We have a shot at a good contract. The customer builds ejector drives for a large injection moulding machine maker, who asks them for a lower price every autumn, so they ask us. They need an AC servo motor: 2 kW at 2000 rpm, 9.54 N m rated, 28.5 N m in short peaks, 3000 rpm at most, no holding brake. It runs from the 200 V three-phase drive they already use, which wants 2500 pulses a turn, an index and a pole signal. Volume is about 12,000 a year. Factory cost has to stay under €220, or we lose money by the second round of talks.

It must bolt onto their present plate: 130 mm square flange with its corners inside a 165 mm circle, pilot 110 h7 and 6 mm high, four M8 bolts on a 145 mm circle. The shaft is 22 h6, ends 55 mm in front of the mounting face and takes an 8 x 7 x 40 key. Their plugs come from above and fit MS3102A20-4P for power and MS3102A20-29P for signals. We have 225 mm behind the mounting face and 130 mm above the shaft's axis, without plugs. One fitter lifts it, so 12 kg at most. Ejector strokes are short and quick, so keep rotor inertia under 20 kg cm2. The belt pulls 490 N across the middle of the shaft end, and there can be 196 N along it, either way. It lives in 40 °C air with oil mist, and oil can splash the shaft. No fan. IP65, except where the shaft comes out and when a plug is off. Bearings should last 20,000 hours.

You know us: we make motors, with our own machining and winding. Tooling money is tight, so several small tools are better than one big one. The assembly line has no time for shims or for picking matched parts.

# The design

**What the ejector asks of the motor**

2000 W at 2000 rpm is about 9.5 N m; the peak is three times that. The 490 N belt pull acts 27.5 mm in front of the mounting face. With bearing centres 14 and 142 mm behind that face, the front bearing carries 490 x 169.5 / 128 = 649 N and the rear one 159 N. With no fan, all heat leaves through the frame and the flange.

**How fat the rotor may be**

For a given torque, length falls with the square of the air gap's diameter, while inertia rises with that square. I choose a stator bore of 70 mm and a stack of 87 mm. The shear in the gap is then 9.54 / (2π x 0.035² x 0.087) = 14 kPa rated and 43 kPa at peak.

A bore of 85 mm would shorten the stack to 59 mm, but inertia would rise from about 15 to about 22 kg cm2, over the limit. A bore of 60 mm would need 118 mm of stack and take the motor from 201 to 232 mm behind the mounting face, also over. So 70 mm it is.

**Twelve coils in a closed ring**

Eight poles face twelve teeth with one coil each. Overlapping coils would give a smoother field, but their ends cross and take length and copper. These coil ends stand only about 9 mm out of the stack.

Separate teeth, wound singly and then joined, would hold more copper. They also add twelve joints to every ring, just where the frame needs an outside diameter within 0.015 mm. I keep the sheet whole and wind from the bore. The slot mouths are 4.4 mm wide, and layers of 7, 7 and 4 turns leave a 3.5 mm lane for a flat 3 mm needle.

Four coils in series make a phase: about 16 m of 1.5 mm copper wire, or 0.16 ohm cold. At 12.3 A that is 3 x 12.3² x 0.16 = 73 W, and about 100 W hot. The useful voltage is 2000 / (1.73 x 12.3) = 94 V at 2000 rpm and 141 V at 3000, which leaves room under 200 V for the winding's own drop. PBT caps and polyester film insulate the teeth, and epoxy fills the lanes and carries heat to the iron.

**One rotor sheet, three angles**

Twelve teeth and eight poles cog every 15 degrees. Three rows of magnets, each turned 5 degrees from the last, cancel the main part of this. Skewed magnets would do the same but cost more. The price aim decides for 24 equal straight magnets and one rotor sheet with three keyways: each pack takes the same key in another keyway.

The magnets are glued, then bound with 0.3 mm glass tape, which leaves a running gap of 0.7 mm. Steel balance plates close both ends of the core.

**A frame that grips**

In cast iron the 1.3 kg frame would weigh about 3.5 kg and take the motor from 10.6 to 12.8 kg, so it is aluminium. A die-cast frame needs a large tool, and one degree of draft over its 136.5 mm would open the bore by nearly 5 mm. An extrusion in 6063 needs a small die, has no draft and gives the fins for nothing.

The frame is heated to 200 °C and takes the stator with 0.2 mm of interference, 0.15 mm at the limit sizes. It loses 1.36 µm per kelvin, so at 100 °C at least 0.04 mm remains. That saves a pin and keeps the heat path closed.

**Holding the shaft without shims**

The 6206 front bearing fixes the shaft in both directions. A collar and a circlip hold its inner ring; a shoulder in the flange and a steel retainer hold the outer one. The retainer stands 0.25 mm off the flange's bosses until its screws spring it home, so the ring is clamped whatever the tolerances do. The four M4 screws come from the front: from behind, their heads would pass 2 mm from the magnets.

The 6204 behind slides in its seat against a wave washer of 60 to 120 N and lets the shaft grow. With 196 N along the shaft plus the washer, the front bearing's equivalent load is about 0.98 kN. (19.5 / 0.98)³ million turns at 2000 rpm is about 65,000 hours. The rear one, at about 0.35 kN, lasts longer.

The shaft is C45. Its keyway leaves room for an 18 mm round, which sees 25 MPa at peak torque. The belt adds 490 N x 15.5 mm, or 13 MPa, at the keyway's end: √(13² + 3 x 25²) = 45 MPa together, as the 25 is shear, and 135 with a notch factor of 3, where C45 bears about 280 in reversed bending.

**An encoder that floats**

A code disc fixed straight to the shaft would be cheapest. But its 1250 lines lie 73 µm apart, and the rear bearing's sliding seat, with 10 µm of play all round, already gives away a seventh of that. So the disc gets a hub on two small preloaded bearings in its own base, and the detector doubles 1250 lines to 2500 pulses. Two spring tabs, 0.25 mm thick, stop the base from turning, follow the shaft's growth of about 0.1 mm and allow 6 degrees of trim each way. A flat on the shaft, in line with the core's key, sets the disc to the poles.

**Mist outside, wires inside**

O-rings on both spigots are squeezed by 23 %. Foam gaskets under the encoder cap and the connector pedestal are squeezed from 1.5 to 1 mm, down to metal stops, so no one has to judge the torque. A lip seal runs on a ground 25 mm land.

Three power leads leave the frame through a bushed hole and lie coiled in the pedestal, so the receptacle can be lifted out for soldering. The earth lead has its own screw in the frame. The signal harness ends in a keyed plug with a loop of slack inside the cap.

**Tools that 12,000 a year can pay for**

Flange, rear bracket, cap and pedestal are A380 die castings; the largest is 130 mm square. Only their seats, holes and joint faces are machined. Sheets, balance plates and retainer are stamped, and insulators, lead bush and dust ring are moulded. The shaft and the encoder's hub and base are turned. Magnets, bearings, seals, receptacles and code disc are bought.

**Building it, and opening it again**

The stator is wound, tested and cast in resin, then goes into the hot frame. The rotor is built up, balanced and screwed to the flange, and both enter from the front. Rear bracket, oil seal, pedestal, encoder and cap follow. For service, four M3 screws free the cap and give access to the encoder. The stator comes out of its frame only if the frame is heated again.

**Against the brief**

- Rated and peak torque, 3000 rpm, winding temperature in 40 °C air without a fan: to be tested.
- 200 V supply: 141 V at 3000 rpm before the winding's drop, which is still to be worked out; to be tested.
- 2500 pulses, index, pole signal: provided; accuracy to be tested. The pole signal is serial; ask the buyer if the drive reads that.
- Flange, pilot, bolts, shaft, key, receptacles: met, with 130 mm square within 165, 110 h7 x 6, four 9 mm holes on 145, 22 h6 ending at 55, 8 x 7 x 40, MS3102A20-4P and -29P. No brake is fitted.
- Room: met, 201 of 225 mm behind the face and 116.3 of 130 mm above the axis.
- Mass: met, 10.6 of 12 kg. Inertia: met by calculation, about 15 of 20 kg cm2 (core and shaft in it 8.7, magnets 4.6, the rest 1.7).
- Shaft loads: met by calculation, 135 of about 280 MPa.
- 20,000 hours: the main bearings meet it by calculation; their grease is to be tested. The encoder's bearings could fall short if the bond round their outer rings creeps when hot. This needs a hot life test.
- IP65, and the lip seal under splashed oil: to be tested.
- No shims or matched parts: met. The disc is still centred under a microscope and the encoder's angle trimmed.
- €220: not costed, which must be done before release. The extruded frame, small dies, single rotor sheet and straight magnets serve it.

Weak spots still open: at the limit sizes the frame's grip is gone just above 130 °C, and no sensor in the winding warns of it, so the drive's overload guard must. The buyer has yet to confirm that it trips in time; if not, the winding needs a sensor. Stator and rotor sheets need ground carbide dies. The power pins are rated for 23 A, so 39 A peaks must stay within seconds; how long and how often they come is to be asked.

design.py (build123d, millimetres) builds the pieces and their assembly, and ends with product, the parts list, where each made piece names the folder of its shop programs. Its other words: bodies: what moves as one, the first standing still; joins: how the copies of a body hold; joints: a tree, each at 0 in the pose drawn; cables: drawn only; order: each copy with the way it comes from, and how far; show: about six seconds of the product at work; stands: false if it is held, hung or bolted down; mounted: what a wall, door or bench holds; part_of: the larger machine; in_place: wound, tied or threaded where it sits; yearly: how many are made in a year; spec: the ratings, loads, sizes and flows of such a product; drives: what moves each axis; tools: tool points with their payload; tolerances: datums, sizes and fits that matter, by piece. Part 1 of 3:

FILE: design.py
"""AC servo motor: 2 kW, 2000 rpm, 130 mm flange, incremental encoder, no brake."""

import math

from build123d import *


# Round pieces are built about their own z. Stations (..._AT) run along the shaft from the mounting face toward the rear.

# ---- Standard sizes
TAP_DRILL = {3: 2.5, 4: 3.3, 5: 4.2}
PITCH = {3: 0.5, 4: 0.7, 5: 0.8}
CLEAR = {3: 3.4, 4: 4.5, 5: 5.5}
DRILL_POINT = 140
LEAD_IN = 0.5
STOCK = 0.6  # on the cast faces that are machined
DRAFT_OUT, DRAFT_IN = 1.5, 3
CAST_FILLET, FLOOR_FILLET = 1.5, 0.8
GASKET_T, GASKET_GAP = 1, 0.8  # a receptacle's rubber gasket, and what the screws leave of it
FOAM_T, STOP_H, STOP_ROOM = 1.5, 1, 0.5  # closed-cell gaskets of cap and pedestal, the metal stops that set their squeeze, and the gap round these

# ---- Front flange
SIDE = 130
AXIS_HEIGHT = SIDE / 2
CORNER_D = 165
EAR_T = 12
MOUNT_PCD, MOUNT_HOLE, DEBURR = 145, 9, 0.2  # for M8 bolts on ISO 7092 washers
PILOT_D, PILOT_H = 110, 6  # h7
DISH_D, DISH_AT, SEAL_BOSS_D = 102, 0, 52  # hollow inside the pilot
WEB_AT, FRONT_HUB_D, FRONT_ROOM_D = 3.5, 71, 107
RIB_W = 3.5
FACE_POCKET_H, FACE_RIM, MOUNT_BOSS_D, TIE_BOSS_D = 7, 3, 15, 13  # pockets in the mounting face
SPIGOT_H, SPIGOT_PLAY = 5, 0.04
ORING_CORD, ORING_DEPTH, ORING_GROOVE, ORING_FROM = 1.5, 1.15, 2, 1.2

# ---- Frame: an extrusion
FRAME_AT, FRAME_END = 12.5, 149
FRAME_L = FRAME_END - FRAME_AT
NOTCH = 42  # the corner recesses begin this far from both middle planes
HOLLOW_END, HOLLOW_R = 50.5, 16  # smooth hollow in each recess
BAND_H = 35
FIN_T, FIN_PITCH, FIN_TIP = 2.2, 6.5, 64.6
FIN_FLOORS = (54, 57.5, 60.5, 62.5)  # floors of the gaps, from the corner toward the band
TOP_GROOVES, TOP_GROOVE_W, TOP_GROOVE_DEPTH = (33, 38.2), 3, 1.6
FLUTE_R, FLOOR_FLUTE_PITCH = 0.5, 1.5  # fine ribbing of the ledges and of the floors between the fins
WALL_FLUTES, WALL_FLUTE_PITCH, WALL_FLUTE_R, LEDGE_FLUTES, LEDGE_FLUTE_PITCH = 4, 2.9, 0.9, 7, 1.9
EXTRUDED_BORE, FRONT_BORE, STATOR_BORE = 114, 116, 118
TIE_X, TIE_Y = 33.5, 58  # four M5 in each end
TIE_TAP, TIE_SINK_D, TIE_SINK = 12, 10, 5.5  # their threads, and the counterbores in the mounting face
LEAD_HOLE_AT, LEAD_HOLE_D = 135, 14
PLATE_AT, PLATE_L, PLATE_W, PLATE_T = 53, 50, 38, 0.3  # nameplate

# ---- Rear bracket
BRACKET_T, BRACKET_NOTCH, BRACKET_NOTCH_R, BRACKET_CORNER_R = 6, 42.5, 11, 1.5
BRACKET_END = FRAME_END + BRACKET_T
PAD_D, PAD_H = 72, 2  # guides the cap and carries the encoder
PAD_BORE, FLEX_ROOM = 54, 1  # leaves the spring tabs room to bend
REAR_HUB_D, REAR_HUB_H, REAR_ROOM_D, REAR_RECESS = 56, 15, 109, 2.5
REAR_HOLE_D, BOSS_D = 20, 7
M3_TAP, SHELL_TAP = 6.5, 8  # depths of thread

# ---- Encoder cap
CAP_AT = BRACKET_END + STOP_H
CAP_L, CAP_D, CAP_WALL, CAP_EDGE_R = 45, 79, 3, 2
CAP_BORE = PAD_D + 0.5
FOOT_W, FOOT_H, FOOT_T, FOOT_NOTCH, FOOT_NOTCH_R = 82, 80, 4.5, 28, 4
CAP_SCREW_X, CAP_SCREW_Y = 37, 24.5
STOP_EDGE = 2.5  # from a screw to the inner sides of its stop
TOWER_W, TOWER_TOP, TOWER_FROM, TOWER_BLEND = 42, 61.5, 2, 2.5
TOWER_POCKET_H = 4
ENCODER_SOCKET_AT = 181
WELL_W, WELL_BOSS_R = 34, 3  # well under each receptacle

# ---- Pedestal of the power receptacle
POWER_SOCKET_AT = 125
PEDESTAL_H, PEDESTAL_W, PEDESTAL_FRONT, PEDESTAL_REAR = 28, 41.5, 28, 21
PEDESTAL_KNEE, PEDESTAL_TOP_FRONT, PEDESTAL_R = 6, 19.5, 2
PEDESTAL_FLOOR, WINDOW_L, WINDOW_W = 3.5, 31, 14
PEDESTAL_SCREW_X, PEDESTAL_SCREW_Y, RAIL_L, RAIL_W = 5, 12, 24, 6  # four M4 inside, through two rails that stand on the frame
CORING_X, CORING_L, CORING_W, CORING_LEG, CORING_H, CORING_REAR = -23.5, 4.8, 36, 10, 14, 16  # pockets in the foot
EARTH_AT, LUG_TURN, LUG_T, LUG_REACH, LUG_H = 114.5, -35, 1.6, 6.5, 9  # earth screw and its angled lug
BUSH_WALL, BUSH_L, BUSH_FLANGE_D = 1, 5.5, 15.2

# ---- Receptacles: MIL-DTL-5015, box mount, shell size 20, thread 1 1/4-18 UNEF
SHELL_FLANGE, SHELL_FLANGE_T, SHELL_HOLES, SHELL_H, SHELL_BLEND = 38, 2.5, 29.4, 21.5, 0.8
SHELL_THREAD_D, SHELL_ROOT_D, SHELL_PITCH, SHELL_TURNS, SHELL_BORE = 31.75, 30.2, 25.4 / 18, 11, 28
SHELL_BACK_D, SHELL_BACK, INSERT_FACE, CUP_END = 30, 6, 4, 10.5
POWER_PIN_D, POWER_TIP = 2.4, 19.5
SIGNAL_PIN_D, SIGNAL_TIP = 1.6, 12.5
POWER_PINS = dict(A=(-5, -5), B=(-5, 5), C=(5, 5), D=(5, -5))  # four of size 12
SIGNAL_PINS = [(r * math.sin(2 * math.pi * k / n), r * math.cos(2 * math.pi * k / n)) for r, n in ((9.5, 11), (4.8, 5), (0, 1)) for k in range(n)]  # 17 of size 16

# ---- Stator: 12 teeth in a closed ring, wound by needle; 4 coils of 18 turns to a phase, in a star
TEETH, STATOR_TURN = 12, 6
STACK_AT, STACK_L, SHEET_T = 39, 87, 0.5
STACK_END = STACK_AT + STACK_L
SHRINK = 0.2  # the frame goes on at 200 C; with limit sizes it still grips at 130 C, and it runs at 100 C or less
STATOR_D, GAP_D = STATOR_BORE + SHRINK, 70
TOOTH_W, YOKE_AT, NECK_AT, TIP_W, TIP_SLOPE, SLOT_R = 10, 52, 37.6, 14.8, 30, 0.5  # a slot's mouth is 4.4 wide
PEG_AT, PEG_L, PEG_W, PEG_H = 55.2, 4.5, 2.5, 3
LINER_T, LINER_R, LINER_OUT, BARRIER_W, BARRIER_OUT = 0.25, 0.4, 2.5, 15, 9  # the films stand out of the stack for creepage
LINER_L = STACK_L + 2 * LINER_OUT
SADDLE_W, SADDLE_H, SADDLE_R = TOOTH_W + 2 * LINER_T + 0.1, 2.1, 2
CHEEK_T, CHEEK_H, INNER_CHEEK_AT, INNER_CHEEK_W, OUTER_CHEEK_W, TAIL_L = 1.5, 7.5, 37.3, 15.6, 23, 4.5  # the tail's corners stay inside the frame's shoulder
WIRE_D, WIRE_PITCH = 1.5, 1.6  # bare, and over its enamel (IEC 60317-13, grade 2, class 200)
LAYER_TURNS, LANE = (7, 7, 4), 3.5  # the short top layer leaves this lane between two coils, for a flat needle 3 wide
FIRST_WIRE_AT, START_LEAD_AT, LEAD_R, LEAD_H = 50.9, 56, 2.25, 15.2
LINK_AT, LEAD_AT, LINK_D = 137.6, 140.3, 2.4  # the two planes of sleeved wire behind the coils

# ---- Rotor: 8 poles
POLES, MAGNET_ROWS, MAGNET_D, MAGNET_ANGLE, MAGNET_GAP = 8, 3, 68, 39, 0.2
ROW_L = STACK_L / MAGNET_ROWS
SKEW = 360 / math.lcm(TEETH, POLES) / MAGNET_ROWS  # from row to row, so that the rows' cogging cancels
CORE_D, CORE_BORE, CORE_SHEET_T, CORE_PRESS = 60, 34, 1, 0.05  # the packs are shrunk on
CORE_RIB_W, CORE_RIB_H = 2.8, 1.2
CORE_KEY_L, NOTCH_PLAY, NOTCH_DEPTH, MARK_AT, MARK_D = 80, 0.08, 3.3, 25.5, 3  # DIN 6885 A, of the section of the shaft end's key
NOTCH_TURN = 3 * 360 / POLES - SKEW  # from the marked keyway of a sheet to its other two
BAND_T = 0.3
BALANCE_D, BALANCE_T, BALANCE_CHAMFER = 58, 4, 0.5  # steel that grows as the shaft does; it ends below the magnets

# ---- Shaft and bearings
SHAFT_D, SHAFT_OUT = 22, 55  # h6
KEY_W, KEY_H, KEY_L, KEYWAY_DEPTH, KEY_AT = 8, 7, 40, 4, -32  # DIN 6885 A
KEYWAY_W = KEY_W - 0.03  # P9
SEAL_D, SEAL_OD, SEAL_W, SEAL_AT, SEAL_LIP_D, SEAL_LIP_T = 25, 40, 7, -5.5, 35, 1.5
LAND_AT, RAMP_L, JOURNAL_AT, COLLAR_D, NECK_D = -6, 4, 2.2, 38, 26  # a ramp leads the seal's lip onto its land
FRONT_BEARING, FRONT_BEARING_AT, FRONT_SHOULDER_D = (30, 62, 16), 6, 56  # 6206
REAR_BEARING, REAR_BEARING_AT = (20, 47, 14), 135  # 6204
FRONT_BEARING_END = FRONT_BEARING_AT + FRONT_BEARING[2]
REAR_WAVE = dict(bore=39.2, d=46.6, t=0.6, height=2)  # as fitted: 3.3 high when free; 60 to 120 N over the tolerances, cold and hot
CLIP_30 = dict(t=1.5, lug=5, back=3.5, hole=2, wide=4, groove=28.6, gap=4.2)  # DIN 471
CLIP_12 = dict(t=1, lug=3.3, back=1.8, hole=1.7, wide=3.4, groove=11.5, gap=3.3)  # DIN 471
CLIP_PLAY = 0.1
RING_PRESS, SEAT_PLAY = 0.01, 0.02  # k5 under the inner rings, H7 round the outer rings
RELIEF_W, RELIEF_DEPTH = 1.6, 0.25  # at the ground shoulders
CENTRE_D = 5  # 60 degree centre in each end, for grinding
CENTRE_DEPTH = CENTRE_D / 2 / math.tan(math.radians(30))
RETAINER_D, RETAINER_BORE, RETAINER_T, RETAINER_PCD, RETAINER_BOSS_D = 91, 54, 4, 79, 8
RETAINER_RECESS, RETAINER_PLAY = 1, 0.2  # centres it on the bearing
NIP = 0.25  # the screws spring the retainer by this much, onto the bosses, and so clamp the outer ring: 0.05 to 0.33 over the tolerances
SEAL_WASHER, SPOT_D = (4.2, 8, 1), 10  # DIN 7603, in a spot face under each of the retainer's screws: bore, outside, thickness
TAIL_D, STUB_D, STUB_PLAY, STUB_AT, STUB_END = 16, 8, 0.01, 157, 189  # g6; carries the encoder
FLAT_AT, FLAT_DEPTH = 182, 0.5  # in line with the core's key, so that it clocks the encoder to the poles

# ---- Encoder: hollow shaft, 2500 pulses from 1250 lines
PAD_END = BRACKET_END + PAD_H
ENCODER_D, BASE_AT, BASE_L, BASE_LIP, BASE_LIP_D, BASE_BOSS_D = 50, 161, 13, 2, 19.4, 36.5
BASE_END = BASE_AT + BASE_L
SMALL_BEARING = (12, 21, 5)  # 6801, with C3 clearance for the hub's press fit
SMALL_WAVE = dict(bore=17.4, d=20.6, t=0.2, height=1)  # as fitted: 1.8 high when free, so it parts the outer rings with 12 N
HUB_AT, HUB_END = STUB_AT + 2, 189  # it slides on the stub to where the tabs lie free, and no shoulder stops it
HUB_SHOULDER_D, HUB_FLANGE_D, HUB_FLANGE_T, HUB_NECK_D = 14.6, 20, 2, 14
SET_AT, SET_L, SET_ANGLES = 186, 4, (90, 0)  # two M3 behind the board, a pole pair apart, so that either may take the flat
DISC_AT, DISC_D, DISC_BORE, DISC_T, TRACK_R, LAMP_ANGLE = 177.5, 33, HUB_NECK_D + 0.3, 1, 14.5, 135  # 0.6 from the detector; the bore leaves room to centre the tracks
LAMP_AT, LAMP_LEG, LAMP_D, LAMP_SEAT_D, WIRE_HOLE_R, WIRE_HOLE_D = 168, 4, 4.8, 5.6, 21, 4.5  # for a TO-46 can
WIRE_SLEEVE, LAMP_SLEEVE = (3.6, WIRE_HOLE_D - 0.1, BASE_L), (4.5, LAMP_SEAT_D - 0.1, 6)  # bore, outside, length
RING_H, RING_WALL, RING_BOSS_D = 6, 1.6, 6.6
BOARD_AT, BOARD_T, BOARD_HOLE, BOARD_SCREW_HOLE = BASE_END + RING_H, 1.6, HUB_NECK_D + 1, 3.4
BOARD_SCREW_R, BOARD_SCREW_ANGLES = 21, (90, 215, 325)  # uneven, so that ring and board fit one way
DOWEL_R, DOWEL_D, DOWEL_L, DOWEL_IN, DOWEL_SEAT, DOWEL_SINK_D = 21.3, 2.5, 14, 5.5, 2.49, 3.1  # ISO 2338 m6: two set the board, and so the detector, to the bearings' seat
DOWEL_HOLE, DOWEL_SLOT = 2.55, 3.1  # in the board: a hole on the detector's side, a slot opposite
TAB_T, TAB_R, TAB_W, TAB_IN, TAB_WEB, TAB_OUT = 0.25, 1.2, 16, 10, 24, 34.5  # thin strip spares the encoder's bearings as the shaft shifts
TAB_HOLE_X, TAB_HOLE_Y, TAB_SLOT_R, TAB_SLOT_L, TAB_SLOT_W, TAB_CORNER_R = 13.2, 4.5, 30.5, 6, 3.6, 2
HEADER_Y, HEADER_PINS, HEADER_PITCH, HEADER_H, HEADER_L, PLUG_L = -18, 11, 1.25, 4.25, 4.1, 5.7  # JST GH
SIGNAL_WIRE_D, LOOP_AT, LOOP_Y, LOOP_ASIDE = 0.9, 194, -29, -17  # slack loop of the harness, which passes beside the hub

# ---- Patterns
TIE_SPOTS = [(i * TIE_X, j * TIE_Y) for i in (-1, 1) for j in (-1, 1)]
CAP_SPOTS = [(i * CAP_SCREW_X, j * CAP_SCREW_Y) for i in (-1, 1) for j in (-1, 1)]
SHELL_SPOTS = [(i * SHELL_HOLES / 2, j * SHELL_HOLES / 2) for i in (-1, 1) for j in (-1, 1)]
PEDESTAL_SPOTS = [(i * PEDESTAL_SCREW_X, j * PEDESTAL_SCREW_Y) for i in (-1, 1) for j in (-1, 1)]
TAB_SPOTS = [(i * TAB_HOLE_X, j * TAB_HOLE_Y) for i in (1, -1) for j in (-1, 1)]
SLOT_SPOTS = [(i * TAB_SLOT_R, 0) for i in (1, -1)]
DOWEL_SPOTS = [(i * DOWEL_R, 0) for i in (-1, 1)]


def polar(radius, angle):
    return radius * math.cos(math.radians(angle)), radius * math.sin(math.radians(angle))


MOUNT_SPOTS = [polar(MOUNT_PCD / 2, 45 + 90 * k) for k in range(4)]
RETAINER_SPOTS = [polar(RETAINER_PCD / 2, 45 + 90 * k) for k in range(4)]
BOARD_SPOTS = [polar(BOARD_SCREW_R, angle) for angle in BOARD_SCREW_ANGLES]
LAMP_SPOT, WIRE_SPOT = polar(TRACK_R, LAMP_ANGLE), polar(WIRE_HOLE_R, LAMP_ANGLE)
ON_FACE = (Align.CENTER, Align.CENTER, Align.MIN)
UNDER_FACE = (Align.CENTER, Align.CENTER, Align.MAX)


# ======== Shared features


def half_section(points):
    """A closed outline of (radius, z), to be revolved about z."""
    with BuildSketch(Plane.XZ) as section:
        with BuildLine():
            Polyline(*points, close=True)
        make_face()
    return section.sketch


def point_length(d):
    """The length of a drill's cone."""
    return d / 2 / math.tan(math.radians(DRILL_POINT / 2))


def drilled_depth(size, depth):
    """A blind tapped hole is drilled three pitches past its thread."""
    return depth + 3 * PITCH[size]


def tapped_hole(size, depth):
    """A blind tapped hole from z = 0 downward, to be subtracted."""
    core, floor = TAP_DRILL[size] / 2, drilled_depth(size, depth)
    with BuildPart() as hole:
        revolve(half_section([(0, 0), (size / 2, 0), (size / 2, -depth), (core, -depth), (core, -floor), (0, -floor - point_length(2 * core))]), Axis.Z)
    return hole.part


def sharp_corners(sketch):
    """The vertices of a sketch at which its edges meet at an angle."""
    ends = [(edge @ end, edge % end) for edge in sketch.edges() for end in (0, 1)]

    def sharp(vertex):
        one, other = (way for point, way in ends if (point - Vector(vertex)).length < 1e-4)
        return one.cross(other).length > 0.01

    return sketch.vertices().filter_by(sharp)


def die_core(face, depth, angle):
    """The core for a cast pocket: it narrows from its mouth, that face, to a rounded floor; depth runs along z."""
    with BuildPart() as core:
        extrude(face, depth, dir=(0, 0, 1))
        draft(core.faces().filter_by(Plane.XY, reverse=True), Plane(face.center(), z_dir=(0, 0, depth)), angle)
        fillet(core.faces().sort_by(Axis.Z)[-1 if depth > 0 else 0].edges(), FLOOR_FILLET)
    return core.part


def spigot_line(d, root, way):
    """A spigot with its O-ring groove and lead-in, from its root to its end."""
    r, floor = (d - SPIGOT_PLAY) / 2, d / 2 - ORING_DEPTH
    line = [(r, 0), (r, ORING_FROM), (floor, ORING_FROM), (floor, ORING_FROM + ORING_GROOVE), (r, ORING_FROM + ORING_GROOVE), (r, SPIGOT_H - LEAD_IN), (r - LEAD_IN, SPIGOT_H)]
    return [(x, root + way * z) for x, z in line]


def notched_square(width, height, notch, inner_r, outer_r):
    """A square with a rounded recess at each corner."""
    with BuildSketch() as outline:
        Rectangle(width, 2 * notch)
        Rectangle(2 * notch, height)
        inner = outline.vertices().filter_by(lambda v: abs(abs(v.X) - abs(v.Y)) < 0.01)
        outer = [v for v in outline.vertices() if v not in inner]
        fillet(inner, inner_r)
        fillet(outline.vertices().filter_by(lambda v: any((Vector(v) - Vector(o)).length < 0.01 for o in outer)), outer_r)
    return outline.sketch


def foot_cut(stops):
    """What the mill takes from a foot: all under z = 0 but the stops."""
    with BuildPart() as cut:
        Box(SIDE, SIDE, 3 * STOP_H, align=UNDER_FACE)
        extrude(stops, -STOP_H, mode=Mode.SUBTRACT)
    return cut.part


def well_outline():
    """The room under a receptacle, with a boss in each corner for its screws."""
    with BuildSketch() as well:
        Rectangle(WELL_W, WELL_W)
        for x, y in SHELL_SPOTS:
            with Locations((x + math.copysign(WELL_BOSS_R, x), y + math.copysign(WELL_BOSS_R, y))):
                RectangleRounded(4 * WELL_BOSS_R, 4 * WELL_BOSS_R, WELL_BOSS_R, mode=Mode.SUBTRACT)
        fillet(well.vertices().filter_by(lambda v: max(abs(v.X), abs(v.Y)) > WELL_W / 2 - 0.01), 1.2)
    return well.sketch


# ======== Housing


def frame_section():
    """The extruded section: flat bands, fins, grooves and ribbed corner recesses."""
    half = SIDE / 2
    with BuildSketch() as quarter:
        with BuildLine():
            Polyline((NOTCH, HOLLOW_END), (NOTCH, half), (0, half), (0, 0), (half, 0), (half, BAND_H / 2), (FIN_FLOORS[-1], BAND_H / 2), (FIN_FLOORS[-1], NOTCH), (HOLLOW_END, NOTCH))
            RadiusArc((HOLLOW_END, NOTCH), (NOTCH, HOLLOW_END), HOLLOW_R)
        make_face()
        fillet(quarter.vertices().filter_by(lambda v: (v.X, v.Y) in ((NOTCH, half), (half, BAND_H / 2))), 0.6)
        for k, floor in enumerate(FIN_FLOORS):
            fin = NOTCH - FIN_T / 2 - k * FIN_PITCH
            if k < len(FIN_FLOORS) - 1:
                with Locations((floor, fin - FIN_PITCH / 2)):
                    RectangleRounded(half, FIN_PITCH - FIN_T, 0.8, align=(Align.MIN, Align.CENTER), mode=Mode.SUBTRACT)
                    with GridLocations(0, FLOOR_FLUTE_PITCH, 1, 2):
                        Circle(FLUTE_R, mode=Mode.SUBTRACT)
            else:
                with Locations((floor, (fin - FIN_T / 2 + BAND_H / 2) / 2)):
                    Circle(FLUTE_R, mode=Mode.SUBTRACT)
            with Locations((FIN_TIP, fin)):
                SlotOverall(3 * FIN_T, FIN_T, align=(Align.MAX, Align.CENTER))  # round tip
        with Locations([(x, half) for x in TOP_GROOVES]):
            RectangleRounded(TOP_GROOVE_W, 2 * TOP_GROOVE_DEPTH, 0.8, mode=Mode.SUBTRACT)
        with Locations([(NOTCH, HOLLOW_END + 1 + k * WALL_FLUTE_PITCH) for k in range(WALL_FLUTES)]):
            Circle(WALL_FLUTE_R, mode=Mode.SUBTRACT)
        with Locations([(HOLLOW_END + 1 + k * LEDGE_FLUTE_PITCH, NOTCH) for k in range(LEDGE_FLUTES)]):
            Circle(FLUTE_R, mode=Mode.SUBTRACT)
    with BuildSketch() as section:
        add(quarter.sketch)
        mirror(about=Plane.YZ)
        mirror(about=Plane.XZ)
        Circle(EXTRUDED_BORE / 2, mode=Mode.SUBTRACT)
    return section.sketch


# The frame's bore from the rear: seat of bracket and stator, the stator's shoulder, seat of the flange
FRAME_BORE = [(STATOR_BORE / 2 + LEAD_IN, FRAME_L), (STATOR_BORE / 2, FRAME_L - 2 * LEAD_IN), (STATOR_BORE / 2, STACK_AT - FRAME_AT), (FRONT_BORE / 2, STACK_AT - FRAME_AT), (FRONT_BORE / 2, 2 * LEAD_IN), (FRONT_BORE / 2 + LEAD_IN, 0)]
# Tapped holes in the top as (across, along): four for the pedestal, one for the earth
FRAME_TAPS = [(y, POWER_SOCKET_AT + x - FRAME_AT) for x, y in PEDESTAL_SPOTS] + [(0, EARTH_AT - FRAME_AT)]


def make_frame():
    with BuildPart() as frame:
        extrude(frame_section(), FRAME_L)
        revolve(half_section([(0, FRAME_L), *FRAME_BORE, (0, 0)]), Axis.Z, mode=Mode.SUBTRACT)
        with BuildSketch(Plane.XZ):
            with Locations(FRAME_TAPS):
                Circle(4 / 2)
            with Locations((0, LEAD_HOLE_AT - FRAME_AT)):
                Circle(LEAD_HOLE_D / 2)
        extrude(amount=-SIDE, mode=Mode.SUBTRACT)
        with Locations([Location((x, y, z), (turn, 0, 0)) for x, y in TIE_SPOTS for z, turn in ((0, 180), (FRAME_L, 0))]):
            add(tapped_hole(5, TIE_TAP), mode=Mode.SUBTRACT)
            CounterSinkHole(5 / 2, 5 / 2 + LEAD_IN, 2 * LEAD_IN, 90)
    return frame.part


RETAINER_AT = FRONT_BEARING_END - RETAINER_RECESS
HUB_FACE = RETAINER_AT - NIP
SPOT_AT = DISH_AT + SEAL_WASHER[2]
SEAL_END = SEAL_AT + SEAL_W
FRONT_SEAT_R, REAR_SEAT_R, SMALL_SEAT_R = ((d + SEAT_PLAY) / 2 for _, d, _ in (FRONT_BEARING, REAR_BEARING, SMALL_BEARING))
# Turned from the rear: pad and spigot, then the hub's face, bearing seat and shoulder
FLANGE_SPIGOT = spigot_line(FRONT_BORE, FRAME_AT, 1)
FLANGE_SEAT = [(FRONT_SEAT_R + LEAD_IN, HUB_FACE), (FRONT_SEAT_R, HUB_FACE - LEAD_IN), (FRONT_SEAT_R, FRONT_BEARING_AT), (FRONT_SHOULDER_D / 2, FRONT_BEARING_AT), (FRONT_SHOULDER_D / 2, SEAL_END + SEAL_LIP_T), (SEAL_LIP_D / 2, SEAL_END + SEAL_LIP_T)]
# Turned from the front: mounting face and pilot, then the seal's seat
FLANGE_PILOT = [(PILOT_D / 2, 0), (PILOT_D / 2, LEAD_IN - PILOT_H), (PILOT_D / 2 - LEAD_IN, -PILOT_H)]
FLANGE_SEAL = [(SEAL_OD / 2 + LEAD_IN, -PILOT_H), (SEAL_OD / 2, 2 * LEAD_IN - PILOT_H), (SEAL_OD / 2, SEAL_END), (SEAL_LIP_D / 2, SEAL_END)]


def face_cores():
    """What the die's front half leaves free in the plate: four pockets between the bosses, leads for the retainer's screws, and the other screws' holes."""
    with BuildSketch(Plane.XY.offset(-STOCK)) as mouths:
        Rectangle(SIDE - 2 * FACE_RIM, SIDE - 2 * FACE_RIM)
        Circle(PILOT_D / 2 + FACE_RIM, mode=Mode.SUBTRACT)
        with PolarLocations(MOUNT_PCD / 2, 4, 45):
            Circle(MOUNT_BOSS_D / 2, mode=Mode.SUBTRACT)
            Rectangle(MOUNT_BOSS_D, SIDE / 2, align=(Align.CENTER, Align.MIN), rotation=-90, mode=Mode.SUBTRACT)
        for x, y in TIE_SPOTS:
            with Locations((x, y)):
                Circle(TIE_BOSS_D / 2, mode=Mode.SUBTRACT)
                Rectangle(TIE_BOSS_D, 2 * RIB_W, math.degrees(math.atan2(y, x)), (Align.MAX, Align.CENTER), Mode.SUBTRACT)
        fillet(sharp_corners(mouths), CAST_FILLET)
        with Locations(RETAINER_SPOTS):
            Circle(CLEAR[4] / 2 - LEAD_IN / 2)
    with BuildPart() as cores:
        add([die_core(face, FACE_POCKET_H + STOCK, DRAFT_IN) for face in mouths.sketch.faces()])
        with BuildSketch(Plane.XY.offset(-STOCK)):
            with Locations(MOUNT_SPOTS):
                Circle(MOUNT_HOLE / 2 - LEAD_IN / 2)
        extrude(amount=EAR_T + STOCK, taper=DRAFT_IN)
        with BuildSketch(Plane.XY.offset(-STOCK)):
            with Locations(TIE_SPOTS):
                Circle(CLEAR[5] / 2 - LEAD_IN / 2)
        extrude(amount=FRAME_AT + 2 * STOCK, taper=DRAFT_IN)
    return cores.part


def flange_casting():
    """The front flange as it leaves the die, which parts at the mounting face."""
    with BuildPart() as casting:
        with BuildSketch(Plane.XY.offset(-STOCK)):
            Rectangle(SIDE, SIDE)
            Circle(CORNER_D / 2, mode=Mode.INTERSECT)
        extrude(amount=EAR_T + STOCK, taper=DRAFT_OUT / 2)
        extrude(Plane.XY.offset(EAR_T) * notched_square(SIDE - 0.5, SIDE - 0.5, BRACKET_NOTCH, BRACKET_NOTCH_R, BRACKET_CORNER_R), FRAME_AT - EAR_T + STOCK)  # pad under the frame
        with BuildSketch(Plane.XY.offset(FRAME_AT + STOCK)):
            Circle(FRONT_BORE / 2 + STOCK)
        extrude(amount=SPIGOT_H, taper=DRAFT_OUT)
        with BuildSketch(Plane.XY.offset(-STOCK)):
            Circle(PILOT_D / 2 + STOCK)
        extrude(amount=-PILOT_H, taper=DRAFT_OUT)
        add(face_cores(), mode=Mode.SUBTRACT)
        # four pockets between the ribs on each side
        with BuildSketch(Plane.XY.offset(-PILOT_H - STOCK), mode=Mode.PRIVATE) as dish:
            Circle(DISH_D / 2)
            Circle(SEAL_BOSS_D / 2, mode=Mode.SUBTRACT)
            with PolarLocations(0, 2, 22.5, 180):
                Rectangle(SIDE, RIB_W, mode=Mode.SUBTRACT)
            fillet(dish.vertices(), 2 * CAST_FILLET)
        add([die_core(face, PILOT_H + STOCK + DISH_AT, 2 * DRAFT_IN) for face in dish.sketch.faces()], mode=Mode.SUBTRACT)
        with BuildSketch(Plane.XY.offset(FRAME_AT + SPIGOT_H + STOCK)) as hub:
            Circle(FRONT_HUB_D / 2)
            with PolarLocations(0, 2, 45, 180):
                SlotCenterToCenter(RETAINER_PCD, RETAINER_BOSS_D)
            fillet(sharp_corners(hub), 2)
        extrude(amount=HUB_FACE - FRAME_AT - SPIGOT_H, taper=DRAFT_IN)
        with BuildSketch(Plane.XY.offset(FRAME_AT + SPIGOT_H + STOCK), mode=Mode.PRIVATE) as room:
            Circle(FRONT_ROOM_D / 2)
            add(hub.sketch_local, mode=Mode.SUBTRACT)
            with PolarLocations(0, 2, 0, 180):
                Rectangle(SIDE, RIB_W, mode=Mode.SUBTRACT)
            fillet(room.vertices().filter_by(lambda v: min(abs(v.X), abs(v.Y)) < RIB_W), 2 * CAST_FILLET)
        add([die_core(face, WEB_AT - FRAME_AT - SPIGOT_H - STOCK, DRAFT_IN) for face in room.sketch.faces()], mode=Mode.SUBTRACT)
        bore = [(FRONT_BEARING[1] / 2 - 0.25, HUB_FACE + STOCK), (FRONT_BEARING[1] / 2 - 0.9, FRONT_BEARING_AT + STOCK), (FRONT_SHOULDER_D / 2 - 0.4, FRONT_BEARING_AT + STOCK), (FRONT_SHOULDER_D / 2 - STOCK, SEAL_END + SEAL_LIP_T + STOCK), (SEAL_LIP_D / 2 - 0.4, SEAL_END + SEAL_LIP_T + STOCK), (SEAL_LIP_D / 2 - STOCK, SEAL_END - STOCK), (SEAL_OD / 2 - 0.8, SEAL_END - STOCK), (SEAL_OD / 2 - 0.3, -PILOT_H - STOCK)]
        revolve(half_section([(0, bore[0][1]), *bore, (0, bore[-1][1])]), Axis.Z, mode=Mode.SUBTRACT)
    return casting.part


def make_front_flange():
    with BuildPart() as flange:
        add(flange_casting())
        ledge = FRONT_ROOM_D / 2 - 2 * RIB_W
        revolve(half_section([(SIDE, FRAME_AT), *FLANGE_SPIGOT, (ledge, FRAME_AT + SPIGOT_H), (ledge, HUB_FACE), *FLANGE_SEAT, *FLANGE_SEAL[::-1], *FLANGE_PILOT[::-1], (SIDE, 0), (SIDE, -SIDE), (0, -SIDE), (0, SIDE), (SIDE, SIDE)]), Axis.Z, mode=Mode.SUBTRACT)
        with Locations([(x, y, EAR_T) for x, y in MOUNT_SPOTS]):
            CounterSinkHole(MOUNT_HOLE / 2, MOUNT_HOLE / 2 + DEBURR, EAR_T, 90)
        with Locations([Location((x, y, 0), (180, 0, 0)) for x, y in TIE_SPOTS]):
            CounterBoreHole(CLEAR[5] / 2, TIE_SINK_D / 2, TIE_SINK, FRAME_AT)
        with Locations([Location((x, y, DISH_AT), (180, 0, 0)) for x, y in RETAINER_SPOTS]):
            CounterBoreHole(CLEAR[4] / 2, SPOT_D / 2, SPOT_AT - DISH_AT, RETAINER_AT)
    return flange.part


# Turned from the inside: spigot, bearing seat with the wave washer's floor, and the shaft's hole
BRACKET_SPIGOT = spigot_line(STATOR_BORE, 0, -1)
WAVE_FLOOR = REAR_BEARING_AT + REAR_BEARING[2] + REAR_WAVE["height"] - FRAME_END
BRACKET_SEAT = [(REAR_SEAT_R + LEAD_IN, -REAR_HUB_H), (REAR_SEAT_R, LEAD_IN - REAR_HUB_H), (REAR_SEAT_R, WAVE_FLOOR), (REAR_HOLE_D / 2, WAVE_FLOOR), (REAR_HOLE_D / 2, BRACKET_T + PAD_H)]
# Turned from the outside: the pad
BRACKET_PAD = [(PAD_D / 2 - LEAD_IN, BRACKET_T + PAD_H), (PAD_D / 2, BRACKET_T + PAD_H - LEAD_IN), (PAD_D / 2, BRACKET_T)]


def bracket_casting():
    """The rear bracket as it leaves the die, which parts at the face toward the frame."""
    with BuildPart() as casting:
        extrude(Plane.XY.offset(-STOCK) * notched_square(SIDE, SIDE, BRACKET_NOTCH, BRACKET_NOTCH_R, BRACKET_CORNER_R), BRACKET_T + 2 * STOCK, taper=DRAFT_OUT)
        with BuildSketch(Plane.XY.offset(BRACKET_T + STOCK)):
            Circle(PAD_D / 2 + STOCK)
        extrude(amount=PAD_H, taper=DRAFT_IN)
        with BuildSketch(Plane.XY.offset(BRACKET_T + PAD_H + STOCK)):
            Circle(PAD_BORE / 2)
        extrude(amount=-FLEX_ROOM - STOCK, taper=2 * DRAFT_IN, mode=Mode.SUBTRACT)
        with BuildSketch(Plane.XY.offset(-STOCK)):
            Circle(STATOR_BORE / 2 + STOCK)
        extrude(amount=-SPIGOT_H, taper=DRAFT_OUT)
        # pockets between hub, ribs and screw bosses
        with BuildSketch(Plane.XY.offset(-SPIGOT_H - STOCK), mode=Mode.PRIVATE) as room:
            Circle(REAR_ROOM_D / 2)
            Circle(REAR_HUB_D / 2, mode=Mode.SUBTRACT)
            for x, y in CAP_SPOTS[2:] + SLOT_SPOTS[:1]:
                Rectangle(SIDE, RIB_W, rotation=math.degrees(math.atan2(y, x)), mode=Mode.SUBTRACT)
            with Locations(CAP_SPOTS + SLOT_SPOTS):
                Circle(BOSS_D / 2, mode=Mode.SUBTRACT)
            fillet(room.vertices(), CAST_FILLET)
        add([die_core(face, SPIGOT_H + STOCK + REAR_RECESS, DRAFT_IN) for face in room.sketch.faces()], mode=Mode.SUBTRACT)
        with BuildSketch(Plane.XY.offset(-SPIGOT_H - STOCK)):
            Circle(REAR_HUB_D / 2 - 0.2)
        extrude(amount=SPIGOT_H - REAR_HUB_H, taper=DRAFT_OUT)
        bore = [(REAR_BEARING[1] / 2 - 0.25, -REAR_HUB_H - STOCK), (REAR_BEARING[1] / 2 - 0.9, WAVE_FLOOR - STOCK), (REAR_HOLE_D / 2 - 0.3, WAVE_FLOOR - STOCK), (REAR_HOLE_D / 2 - 0.8, BRACKET_T + PAD_H + STOCK)]
        revolve(half_section([(0, bore[0][1]), *bore, (0, bore[-1][1])]), Axis.Z, mode=Mode.SUBTRACT)
    return casting.part


def make_rear_bracket():
    with BuildPart() as bracket:
        add(bracket_casting())
        ledge = REAR_ROOM_D / 2 - RIB_W
        revolve(half_section([(SIDE, 0), *BRACKET_SPIGOT, (ledge, -SPIGOT_H), (ledge, -REAR_HUB_H), *BRACKET_SEAT, *BRACKET_PAD, (SIDE, BRACKET_T), (SIDE, SIDE), (0, SIDE), (0, -SIDE), (SIDE, -SIDE)]), Axis.Z, mode=Mode.SUBTRACT)
        with Locations([(x, y, BRACKET_T) for x, y in TIE_SPOTS]):
            Hole(CLEAR[5] / 2, BRACKET_T)
        with Locations([(x, y, BRACKET_T) for x, y in CAP_SPOTS], [(x, y, BRACKET_T + PAD_H) for x, y in SLOT_SPOTS]):
            add(tapped_hole(3, M3_TAP), mode=Mode.SUBTRACT)
    return bracket.part


TOWER_FACE = Plane((0, TOWER_TOP, ENCODER_SOCKET_AT - CAP_AT), x_dir=(0, 0, 1), z_dir=(0, 1, 0))


def cap_foot():
    return notched_square(FOOT_W, FOOT_H, FOOT_NOTCH, FOOT_NOTCH_R, CAST_FILLET)


def cap_stops(grow=0):
    """A square over each corner of the foot, where it stands on the bracket."""
    with BuildSketch() as stops:
        with Locations([(x + math.copysign(FOOT_T, x), y + math.copysign(FOOT_T, y)) for x, y in CAP_SPOTS]):
            Rectangle(2 * (FOOT_T + STOP_EDGE), 2 * (FOOT_T + STOP_EDGE))
        if grow:
            offset(amount=grow)
    return stops.sketch


def cap_room():
    """What the die's core leaves free for the encoder."""
    with BuildPart() as room:
        with BuildSketch(Plane.XY.offset(-STOCK)):
            Circle(CAP_BORE / 2 + STOCK * math.tan(math.radians(DRAFT_OUT)))
        extrude(amount=CAP_L - CAP_WALL + STOCK, taper=DRAFT_OUT)
        fillet(room.edges().group_by(Axis.Z)[-1], 2 * CAST_FILLET)
    return room.part


def tower_well():
    """What the die's slide leaves free in the tower."""
    with BuildPart() as well:
        extrude(TOWER_FACE.offset(STOCK) * well_outline(), -TOWER_TOP * 0.6, taper=1)
    return well.part


def tower_pocket():
    """Thins the tower's front wall."""
    with BuildSketch(Plane.XY.offset(TOWER_FROM)) as mouth:
        with Locations((0, FOOT_H / 2 + STOCK)):
            RectangleRounded(TOWER_W - 2 * CAP_WALL, TOWER_TOP - FOOT_H / 2 - STOCK - CAP_WALL, CAST_FILLET, align=(Align.CENTER, Align.MIN))
    return die_core(mouth.sketch.face(), TOWER_POCKET_H, 2 * DRAFT_IN)


def cap_casting():
    """The cap as it leaves the die, which parts at the tower's front face; a slide forms the tower's top."""
    with BuildPart() as casting:
        with BuildSketch(Plane.XY.offset(TOWER_FROM)) as outline:
            Circle(CAP_D / 2)
            Rectangle(TOWER_W, 2 * TOWER_TOP, align=(Align.CENTER, Align.MIN))
            fillet(outline.vertices().filter_by(lambda v: 1 < v.Y < TOWER_TOP), TOWER_BLEND)
        extrude(amount=CAP_L - TOWER_FROM, taper=1)
        fillet(casting.edges().group_by(Axis.Z)[-1].filter_by(lambda e: e.center().Y < 1.5 * TOWER_TOP), CAP_EDGE_R)
        split(bisect_by=TOWER_FACE.offset(STOCK), keep=Keep.BOTTOM)
        extrude(Plane.XY.offset(-STOCK) * cap_foot(), FOOT_T + STOCK)
        with BuildSketch(Plane.XY.offset(-STOCK)):
            add(cap_foot())
            add(cap_stops(STOCK), mode=Mode.INTERSECT)
        extrude(amount=-STOP_H, taper=DRAFT_IN)
        add(cap_room(), mode=Mode.SUBTRACT)
        add([tower_well(), tower_pocket()], mode=Mode.SUBTRACT)
    return casting.part


def make_encoder_cap():
    with BuildPart() as cap:
        add(cap_casting())
        add(foot_cut(cap_stops()), mode=Mode.SUBTRACT)
        split(bisect_by=TOWER_FACE, keep=Keep.BOTTOM)
        with Locations([(x, y, FOOT_T) for x, y in CAP_SPOTS]):
            Hole(CLEAR[3] / 2, FOOT_T + STOP_H)
        with Locations(TOWER_FACE):
            with Locations(SHELL_SPOTS):
                add(tapped_hole(3, SHELL_TAP), mode=Mode.SUBTRACT)
    return cap.part


def pedestal_rails(grow=0):
    """The two stops under the screws."""
    with BuildSketch() as rails:
        with GridLocations(0, 2 * PEDESTAL_SCREW_Y, 1, 2):
            Rectangle(RAIL_L, RAIL_W)
        if grow:
            offset(amount=grow)
    return rails.sketch


def pedestal_coring():
    """The pockets under the slope and the bosses."""
    with BuildSketch(Plane.XY.offset(-STOCK)) as mouth:
        with Locations((CORING_X, 0)):
            Rectangle(CORING_L, CORING_W, align=(Align.MIN, Align.CENTER))
        with Locations([(CORING_X, side * (CORING_W - CORING_L) / 2) for side in (-1, 1)]):
            Rectangle(CORING_LEG, CORING_L, align=(Align.MIN, Align.CENTER))
        fillet(mouth.vertices(), 2)
        with Locations([(CORING_REAR, side * (CORING_W - CORING_L) / 2) for side in (-1, 1)]):
            Circle(CORING_L / 2)
    with BuildPart() as cores:
        add([die_core(face, CORING_H + STOCK, DRAFT_IN) for face in mouth.sketch.faces()])
    return cores.part


def pedestal_casting():
    """The pedestal as it leaves the die, which parts at its foot. Its origin lies under the receptacle; x runs to the rear."""
    with BuildPart() as casting:
        with BuildSketch(Plane.XY.offset(-STOCK)):
            with Locations((-PEDESTAL_FRONT, 0)):
                Rectangle(PEDESTAL_FRONT + PEDESTAL_REAR, PEDESTAL_W, align=(Align.MIN, Align.CENTER))
        extrude(amount=PEDESTAL_H + 2 * STOCK, taper=DRAFT_OUT)
        slope = Vector(PEDESTAL_KNEE - PEDESTAL_H, 0, PEDESTAL_FRONT - PEDESTAL_TOP_FRONT)
        split(bisect_by=Plane((-PEDESTAL_FRONT, 0, PEDESTAL_KNEE), z_dir=slope), keep=Keep.BOTTOM)
        fillet(casting.edges().filter_by(Axis.Y).filter_by_position(Axis.Z, 1, PEDESTAL_H / 2), 4 * PEDESTAL_R)
        fillet(casting.edges().filter_by(lambda e: e.bounding_box().size.Z > 1), PEDESTAL_R)
        add(die_core(Pos(0, 0, PEDESTAL_H + STOCK) * well_outline().face(), PEDESTAL_FLOOR - PEDESTAL_H - STOCK, DRAFT_OUT), mode=Mode.SUBTRACT)
        with BuildSketch(Plane.XY.offset(PEDESTAL_FLOOR)):
            RectangleRounded(WINDOW_L, WINDOW_W, 3)  # for the leads and the earth screw
        extrude(amount=-PEDESTAL_FLOOR - STOCK, taper=2 * DRAFT_IN, mode=Mode.SUBTRACT)
        add(pedestal_coring(), mode=Mode.SUBTRACT)
        extrude(Plane.XY.offset(-STOCK) * pedestal_rails(STOCK), -STOP_H, taper=DRAFT_IN)
    return casting.part


def make_pedestal():
    with BuildPart() as pedestal:
        add(pedestal_casting())
        add(foot_cut(pedestal_rails()), mode=Mode.SUBTRACT)
        split(bisect_by=Plane.XY.offset(PEDESTAL_H), keep=Keep.BOTTOM)
        with Locations([(x, y, PEDESTAL_FLOOR) for x, y in PEDESTAL_SPOTS]):
            Hole(CLEAR[4] / 2, PEDESTAL_FLOOR + STOP_H)
        with Locations([(x, y, PEDESTAL_H) for x, y in SHELL_SPOTS]):
            add(tapped_hole(3, SHELL_TAP), mode=Mode.SUBTRACT)
    return pedestal.part


def make_cap_gasket():
    with BuildPart() as gasket:
        with BuildSketch():
            add(cap_foot())
            Circle(CAP_BORE / 2, mode=Mode.SUBTRACT)
            add(cap_stops(STOP_ROOM), mode=Mode.SUBTRACT)
        extrude(amount=FOAM_T)
    return gasket.part


def make_pedestal_gasket():
    """Its window takes the rails, the earth terminal and the bush."""
    bush = BUSH_FLANGE_D / 2 + STOP_ROOM
    with BuildPart() as gasket:
        with BuildSketch():
            with Locations((-PEDESTAL_FRONT - 0.3, 0)):
                RectangleRounded(PEDESTAL_FRONT + PEDESTAL_REAR + 0.6, PEDESTAL_W + 0.6, PEDESTAL_R, align=(Align.MIN, Align.CENTER))
            RectangleRounded(RAIL_L + 2 * STOP_ROOM, 2 * PEDESTAL_SCREW_Y + RAIL_W + 2 * STOP_ROOM, 2 * STOP_ROOM, mode=Mode.SUBTRACT)
            with Locations((-WINDOW_L / 2, 0)):
                SlotOverall(WINDOW_L / 2 + LEAD_HOLE_AT - POWER_SOCKET_AT + bush, 2 * bush, align=(Align.MIN, Align.CENTER), mode=Mode.SUBTRACT)
        extrude(amount=FOAM_T)
    return gasket.part


def make_lead_bush():  # keeps the leads off the frame's edge
    r = LEAD_HOLE_D / 2 - 0.08
    with BuildPart() as bush:
        revolve(half_section([(r - BUSH_WALL, GASKET_GAP), (BUSH_FLANGE_D / 2, GASKET_GAP), (BUSH_FLANGE_D / 2, 0), (r, 0), (r - 0.1, -BUSH_L), (r - BUSH_WALL - 0.1, -BUSH_L)]), Axis.Z)
        fillet(bush.edges().group_by(Axis.Z)[0] + bush.edges().group_by(Axis.Z)[-1].sort_by(SortBy.RADIUS)[:1], 0.35)
    return bush.part


def make_nameplate():
    with BuildPart() as plate:
        with BuildSketch():
            RectangleRounded(PLATE_L, PLATE_W, 2)
        extrude(amount=PLATE_T)
    return plate.part


# ======== Stator. One tooth lies along x, and z = 0 is the stack's front face

SEAM = 180 / TEETH  # angle from the middle of a tooth to the middle of a slot
SLOT_END = YOKE_AT / math.cos(math.radians(SEAM))
TIP_AT = NECK_AT - (TIP_W - TOOTH_W) / 2 * math.tan(math.radians(TIP_SLOPE))


def in_slot(x, y):
    """A point of a tooth's flank, as seen from the slot beside it, which then lies along x."""
    return tuple(Vector(x, y).rotate(Axis.Z, -SEAM))[:2]


# A slot's wall: behind one tip, along the tooth, under the yoke, and back along the next tooth
SLOT_SIDE = [in_slot(TIP_AT, TIP_W / 2), in_slot(NECK_AT, TOOTH_W / 2), in_slot(YOKE_AT, TOOTH_W / 2)]
SLOT_LINE = [*SLOT_SIDE, (SLOT_END, 0), *[(x, -y) for x, y in SLOT_SIDE[::-1]]]


def slot_outline():
    """A slot, drawn on through its mouth into the bore."""
    mouth = SLOT_SIDE[0][1]
    with BuildSketch() as slot:
        with BuildLine():
            FilletPolyline((GAP_D / 2 - 2, mouth), *SLOT_LINE, (GAP_D / 2 - 2, -mouth), radius=SLOT_R, close=True)
        make_face()
    return slot.sketch


def make_stator_lamination():
    with BuildPart() as sheet:
        with BuildSketch():
            Circle(STATOR_D / 2)
            Circle(GAP_D / 2, mode=Mode.SUBTRACT)
            with PolarLocations(0, TEETH, SEAM):
                add(slot_outline(), mode=Mode.SUBTRACT)
            with PolarLocations(PEG_AT, TEETH):
                SlotOverall(PEG_L, PEG_W, rotation=90, mode=Mode.SUBTRACT)
        extrude(amount=SHEET_T)
    return sheet.part


def insulator_hollow():
    """Keeps the walls of plinth and saddle even."""
    with BuildSketch() as mouth:
        with Locations(((NECK_AT + YOKE_AT + CHEEK_T) / 2, 0)):
            RectangleRounded(YOKE_AT - NECK_AT - 1.5 * CHEEK_T, TOOTH_W - 2 * CHEEK_T, CHEEK_T)
    return die_core(mouth.sketch.face(), LINER_OUT + SADDLE_H - CHEEK_T, DRAFT_IN)


def make_insulator():
    """Caps one end of a tooth: a plinth between the liners' ends, a saddle for the wire between two cheeks, and a peg in the yoke."""
    top = Plane.XY.offset(LINER_OUT)
    with BuildPart() as insulator:
        with BuildSketch(top) as plinth:
            with Locations((NECK_AT, 0)):
                Rectangle(YOKE_AT - NECK_AT, TOOTH_W, align=(Align.MIN, Align.CENTER))
            with Locations((YOKE_AT, 0)):
                Rectangle(TAIL_L, OUTER_CHEEK_W, align=(Align.MIN, Align.CENTER))
            fillet(plinth.vertices(), SLOT_R)
        extrude(amount=-LINER_OUT, taper=1)
        with BuildSketch(Plane.YZ.offset(INNER_CHEEK_AT + CHEEK_T / 2)) as saddle:
            with Locations((0, LINER_OUT)):
                Trapezoid(SADDLE_W, SADDLE_H, 89, align=(Align.CENTER, Align.MIN))
            fillet(saddle.vertices().group_by(Axis.Y)[-1], SADDLE_R)
        extrude(amount=YOKE_AT - INNER_CHEEK_AT)
        with BuildSketch(top):
            with Locations((INNER_CHEEK_AT, 0)):
                RectangleRounded(CHEEK_T, INNER_CHEEK_W, SLOT_R, align=(Align.MIN, Align.CENTER))
            with Locations((YOKE_AT, 0)):
                RectangleRounded(CHEEK_T, OUTER_CHEEK_W, SLOT_R, align=(Align.MIN, Align.CENTER))
        extrude(amount=CHEEK_H, taper=1)
        with BuildSketch(Plane.YZ.offset(YOKE_AT)):  # the coil's first lead leaves through one of two slots
            with Locations([(side * (SADDLE_W + WIRE_D) / 2, LINER_OUT + CHEEK_T) for side in (-1, 1)]):
                Trapezoid(WIRE_D + 0.7, CHEEK_H, 89, rotation=180, align=(Align.CENTER, Align.MAX))
        extrude(amount=CHEEK_T, mode=Mode.SUBTRACT)
        add(insulator_hollow(), mode=Mode.SUBTRACT)
        with BuildSketch():
            with Locations((PEG_AT, 0)):
                SlotOverall(PEG_L - 0.2, PEG_W - 0.2, rotation=90)
        extrude(amount=-PEG_H, taper=2)
    return insulator.part


def make_slot_liner():
    with BuildPart() as liner:
        with BuildSketch():
            with BuildLine():
                FilletPolyline(*SLOT_LINE, radius=LINER_R + LINER_T)
                offset(amount=LINER_T, side=Side.LEFT, kind=Kind.INTERSECTION)
            make_face()
        extrude(amount=LINER_L)
    return liner.part


def make_phase_barrier():
    """Film between the two coils of a slot, as long as their ends."""
    with BuildPart() as barrier:
        with BuildSketch():
            RectangleRounded(BARRIER_W, STACK_L + 2 * BARRIER_OUT, 1)
        extrude(amount=LINER_T)
    return barrier.part


BARRIER_END = SLOT_END - LINER_T - 0.07


def make_slot_resin():  # the resin also soaks the coils and their ends; only what fills the needle's lane is drawn
    """Cast round the barrier, from the slot's floor to its mouth."""
    floor = SLOT_END - LINER_T / math.cos(math.radians(SEAM)) - LANE / 2 * math.tan(math.radians(SEAM))
    with BuildPart() as resin:
        with BuildSketch():
            with Locations((GAP_D / 2, 0)):
                Rectangle(floor - GAP_D / 2, LANE, align=(Align.MIN, Align.CENTER))
            with Locations((BARRIER_END - BARRIER_W, 0)):
                Rectangle(BARRIER_W, LINER_T, align=(Align.MIN, Align.CENTER), mode=Mode.SUBTRACT)
        extrude(amount=STACK_L)
    return resin.part

def coil_corners():
    """The corners of the wire's middle line as (point, bend radius). It steps on by one place at the front end, and up by one layer at the rear."""
    side, end, bend = ([size + WIRE_D / 2 + k * WIRE_PITCH for k in range(len(LAYER_TURNS))] for size in (SADDLE_W / 2, LINER_OUT + SADDLE_H, SADDLE_R))
    here = FIRST_WIRE_AT
    corners = [((START_LEAD_AT, -side[0], STACK_L + LEAD_H), 0), ((START_LEAD_AT, -side[0], STACK_L + end[0]), LEAD_R), ((here, -side[0], STACK_L + end[0]), bend[0])]
    for k, turns in enumerate(LAYER_TURNS):
        for turn in range(1, turns + 1):
            there = here + (WIRE_PITCH if k % 2 else -WIRE_PITCH)
            corners += [((here, -side[k], -end[k]), bend[k]), ((there, side[k], -end[k]), bend[k])]
            here, above = there, k + (turn == turns)
            if above < len(LAYER_TURNS):
                corners += [((here, side[k], STACK_L + end[above]), bend[k]), ((here, -side[above], STACK_L + end[above]), bend[above])]
    return corners + [((here, side[-1], STACK_L + LEAD_H), 0)]


def make_coil():
    corners = coil_corners()
    with BuildPart() as coil:
        with BuildLine() as wire:
            start = Vector(corners[0][0])
            for (before, _), (corner, radius), (after, _) in zip(corners, corners[1:], corners[2:]):
                into, out = (Vector(corner) - before).normalized(), (Vector(after) - corner).normalized()
                straight = Line(start, Vector(corner) - into * radius)
                start = TangentArc(straight @ 1, Vector(corner) + out * radius, tangent=into) @ 1
            Line(start, corners[-1][0])
        with BuildSketch(Plane(corners[0][0], z_dir=(0, 0, -1))):
            Circle(WIRE_D / 2)
        sweep(path=wire.line, clean=False)
    return coil.part


# ======== Rotor

CORE_FROM, CORE_TO = STACK_AT - BALANCE_T, STACK_END + BALANCE_T + 1
CORE_SEAT_D = CORE_BORE + CORE_PRESS
CLIP_AT = FRONT_BEARING_AT - CLIP_30["t"] - CLIP_PLAY
TAIL_AT = REAR_BEARING_AT + REAR_BEARING[2] + 1
# Ground seats as (diameter, from, to)
SHAFT_SEATS = [(SHAFT_D, -SHAFT_OUT, LAND_AT - RAMP_L), (SEAL_D, LAND_AT, JOURNAL_AT), (FRONT_BEARING[0] + RING_PRESS, JOURNAL_AT, FRONT_BEARING_END), (CORE_SEAT_D, CORE_FROM, CORE_TO), (REAR_BEARING[0] + RING_PRESS, REAR_BEARING_AT, TAIL_AT), (STUB_D - STUB_PLAY, STUB_AT, STUB_END)]
# Grooves as (floor diameter, from): the circlip's, and a relief at each shoulder that locates
SHAFT_GROOVES = [(CLIP_30["groove"], CLIP_AT), (FRONT_BEARING[0] - 2 * RELIEF_DEPTH, FRONT_BEARING_END - RELIEF_W), (CORE_BORE - 2 * RELIEF_DEPTH, CORE_FROM), (REAR_BEARING[0] - 2 * RELIEF_DEPTH, REAR_BEARING_AT), (STUB_D - 2 * RELIEF_DEPTH, STUB_AT)]
# Keyways as (diameter of the seat, middle, length)
KEYWAYS = [(SHAFT_D, KEY_AT, KEY_L), (CORE_BORE, STACK_AT + STACK_L / 2, CORE_KEY_L)]


def shaft_lines(stock=0):
    """The shaft's outline as (radius, station), from each end to the collar; stock is left on the ground seats."""
    end, land, front, core, rear, stub = (d / 2 for d, _, _ in SHAFT_SEATS)

    def seat(foot, top, to):
        """A lead-in that runs on through the stock, and the seat behind it."""
        more = stock * (top[1] - foot[1]) / (top[0] - foot[0])
        return [foot, (top[0] + stock, top[1] + more), (top[0] + stock, to)]

    ramp = seat((end, LAND_AT - RAMP_L), (land, LAND_AT), JOURNAL_AT)
    ahead = [*seat((end - 1, -SHAFT_OUT), (end, 1 - SHAFT_OUT), ramp[1][1] - RAMP_L), *ramp[1:],
             *seat((front - LEAD_IN, JOURNAL_AT), (front, JOURNAL_AT + LEAD_IN), FRONT_BEARING_END), (COLLAR_D / 2, FRONT_BEARING_END)]
    behind = [*seat((stub - LEAD_IN, STUB_END), (stub, STUB_END - LEAD_IN), STUB_AT), (TAIL_D / 2, STUB_AT), (TAIL_D / 2, TAIL_AT),
              *seat((rear - LEAD_IN, TAIL_AT), (rear, TAIL_AT - LEAD_IN), REAR_BEARING_AT), (NECK_D / 2, REAR_BEARING_AT), (NECK_D / 2, CORE_TO),
              *seat((core - LEAD_IN, CORE_TO), (core, CORE_TO - 1), CORE_FROM), (COLLAR_D / 2, CORE_FROM)]
    return ahead, behind


def make_shaft():
    ahead, behind = shaft_lines()
    with BuildPart() as shaft:
        revolve(half_section([(0, -SHAFT_OUT), *ahead, *behind[::-1], (0, STUB_END)]), Axis.Z)
        for d, at in SHAFT_GROOVES:
            revolve(half_section([(d / 2, at), (COLLAR_D, at), (COLLAR_D, at + RELIEF_W), (d / 2, at + RELIEF_W)]), Axis.Z, mode=Mode.SUBTRACT)
        for d, at, length in KEYWAYS:
            with BuildSketch(Plane.XZ.offset(KEYWAY_DEPTH - d / 2)):
                with Locations((0, at)):
                    SlotOverall(length, KEYWAY_W, rotation=90)
            extrude(amount=-KEY_H, mode=Mode.SUBTRACT)
        with Locations((0, STUB_D / 2 - FLAT_DEPTH, FLAT_AT)):
            Box(STUB_D, STUB_D, STUB_END - FLAT_AT, align=(Align.CENTER, Align.MIN, Align.MIN), mode=Mode.SUBTRACT)
        for end, depth in ((-SHAFT_OUT, CENTRE_DEPTH), (STUB_END, -CENTRE_DEPTH)):
            revolve(half_section([(0, end), (CENTRE_D / 2, end), (0, end + depth)]), Axis.Z, mode=Mode.SUBTRACT)
    return shaft.part


def make_rotor_lamination():
    """Ribs space the magnets. The middle pack takes the key in the marked keyway, and each end pack in one of the others, which gives the skew. It is the same either way up."""
    with BuildPart() as sheet:
        with BuildSketch():
            Circle(CORE_D / 2)
            with PolarLocations(CORE_D / 2, POLES, 180 / POLES):
                RectangleRounded(2 * CORE_RIB_H, CORE_RIB_W, 0.5)
            Circle(CORE_BORE / 2, mode=Mode.SUBTRACT)
            with PolarLocations(CORE_BORE / 2, MAGNET_ROWS, 90 - NOTCH_TURN, 2 * NOTCH_TURN, endpoint=True):
                RectangleRounded(2 * NOTCH_DEPTH, KEY_W + NOTCH_PLAY, 0.3, mode=Mode.SUBTRACT)
            with Locations((0, MARK_AT)):
                Circle(MARK_D / 2, mode=Mode.SUBTRACT)
        extrude(amount=CORE_SHEET_T)
    return sheet.part


def make_balance_plate():
    with BuildPart() as plate:
        add(make_ring(CORE_BORE, BALANCE_D, BALANCE_T))
        chamfer(plate.edges().group_by(Axis.Z)[0].sort_by(SortBy.RADIUS)[0], BALANCE_CHAMFER)
    return plate.part


RETAINER_RECESS_D = FRONT_BEARING[1] + RETAINER_PLAY
# The retainer's recess, from its front face to its bore
RETAINER_SEAT = [(RETAINER_RECESS_D / 2 + 0.3, 0), (RETAINER_RECESS_D / 2, 0.3), (RETAINER_RECESS_D / 2, RETAINER_RECESS), (RETAINER_BORE / 2, RETAINER_RECESS)]


def make_retainer():
    """Its recess bears on the outer ring; four M4 draw it toward the flange from outside."""
    with BuildPart() as retainer:
        revolve(half_section([*RETAINER_SEAT, (RETAINER_BORE / 2, RETAINER_T), (RETAINER_D / 2, RETAINER_T), (RETAINER_D / 2, 0)]), Axis.Z)
        with Locations([(x, y, RETAINER_T) for x, y in RETAINER_SPOTS]):
            Hole(4 / 2, RETAINER_T)
    return retainer.part


# ======== Encoder

# The base's bore from the rear: one seat in which both bearings are bonded under their preload, and a lip
BASE_BORE = [(SMALL_SEAT_R + 0.3, BASE_L), (SMALL_SEAT_R, BASE_L - 0.3), (SMALL_SEAT_R, BASE_LIP), (BASE_LIP_D / 2, BASE_LIP), (BASE_LIP_D / 2, 0)]


def make_encoder_base():
    with BuildPart() as base:
        revolve(half_section([*BASE_BORE, (BASE_BOSS_D / 2, 0), (BASE_BOSS_D / 2, FLEX_ROOM), (ENCODER_D / 2, FLEX_ROOM), (ENCODER_D / 2, BASE_L - LEAD_IN), (ENCODER_D / 2 - LEAD_IN, BASE_L)]), Axis.Z)
        with Locations([(x, y, BASE_L) for x, y in BOARD_SPOTS], [Location((x, y, 0), (180, 0, 0)) for x, y in TAB_SPOTS]):
            add(tapped_hole(3, M3_TAP + 0.5), mode=Mode.SUBTRACT)
        with Locations(Location((*LAMP_SPOT, 0), (180, 0, 0))):
            CounterBoreHole(LAMP_D / 2, LAMP_SEAT_D / 2, LAMP_AT - BASE_AT, BASE_L)
        with Locations((*WIRE_SPOT, BASE_L)):
            Hole(WIRE_HOLE_D / 2, BASE_L)
        with Locations([(x, y, BASE_L) for x, y in DOWEL_SPOTS]):
            CounterSinkHole(DOWEL_SEAT / 2, DOWEL_SINK_D / 2, BASE_L, 90)
    return base.part


HUB_R = (SMALL_BEARING[0] + RING_PRESS) / 2
HUB_GROOVE_W = CLIP_12["t"] + CLIP_PLAY
HUB_GROOVE_AT = BASE_AT + BASE_LIP - HUB_GROOVE_W - HUB_AT
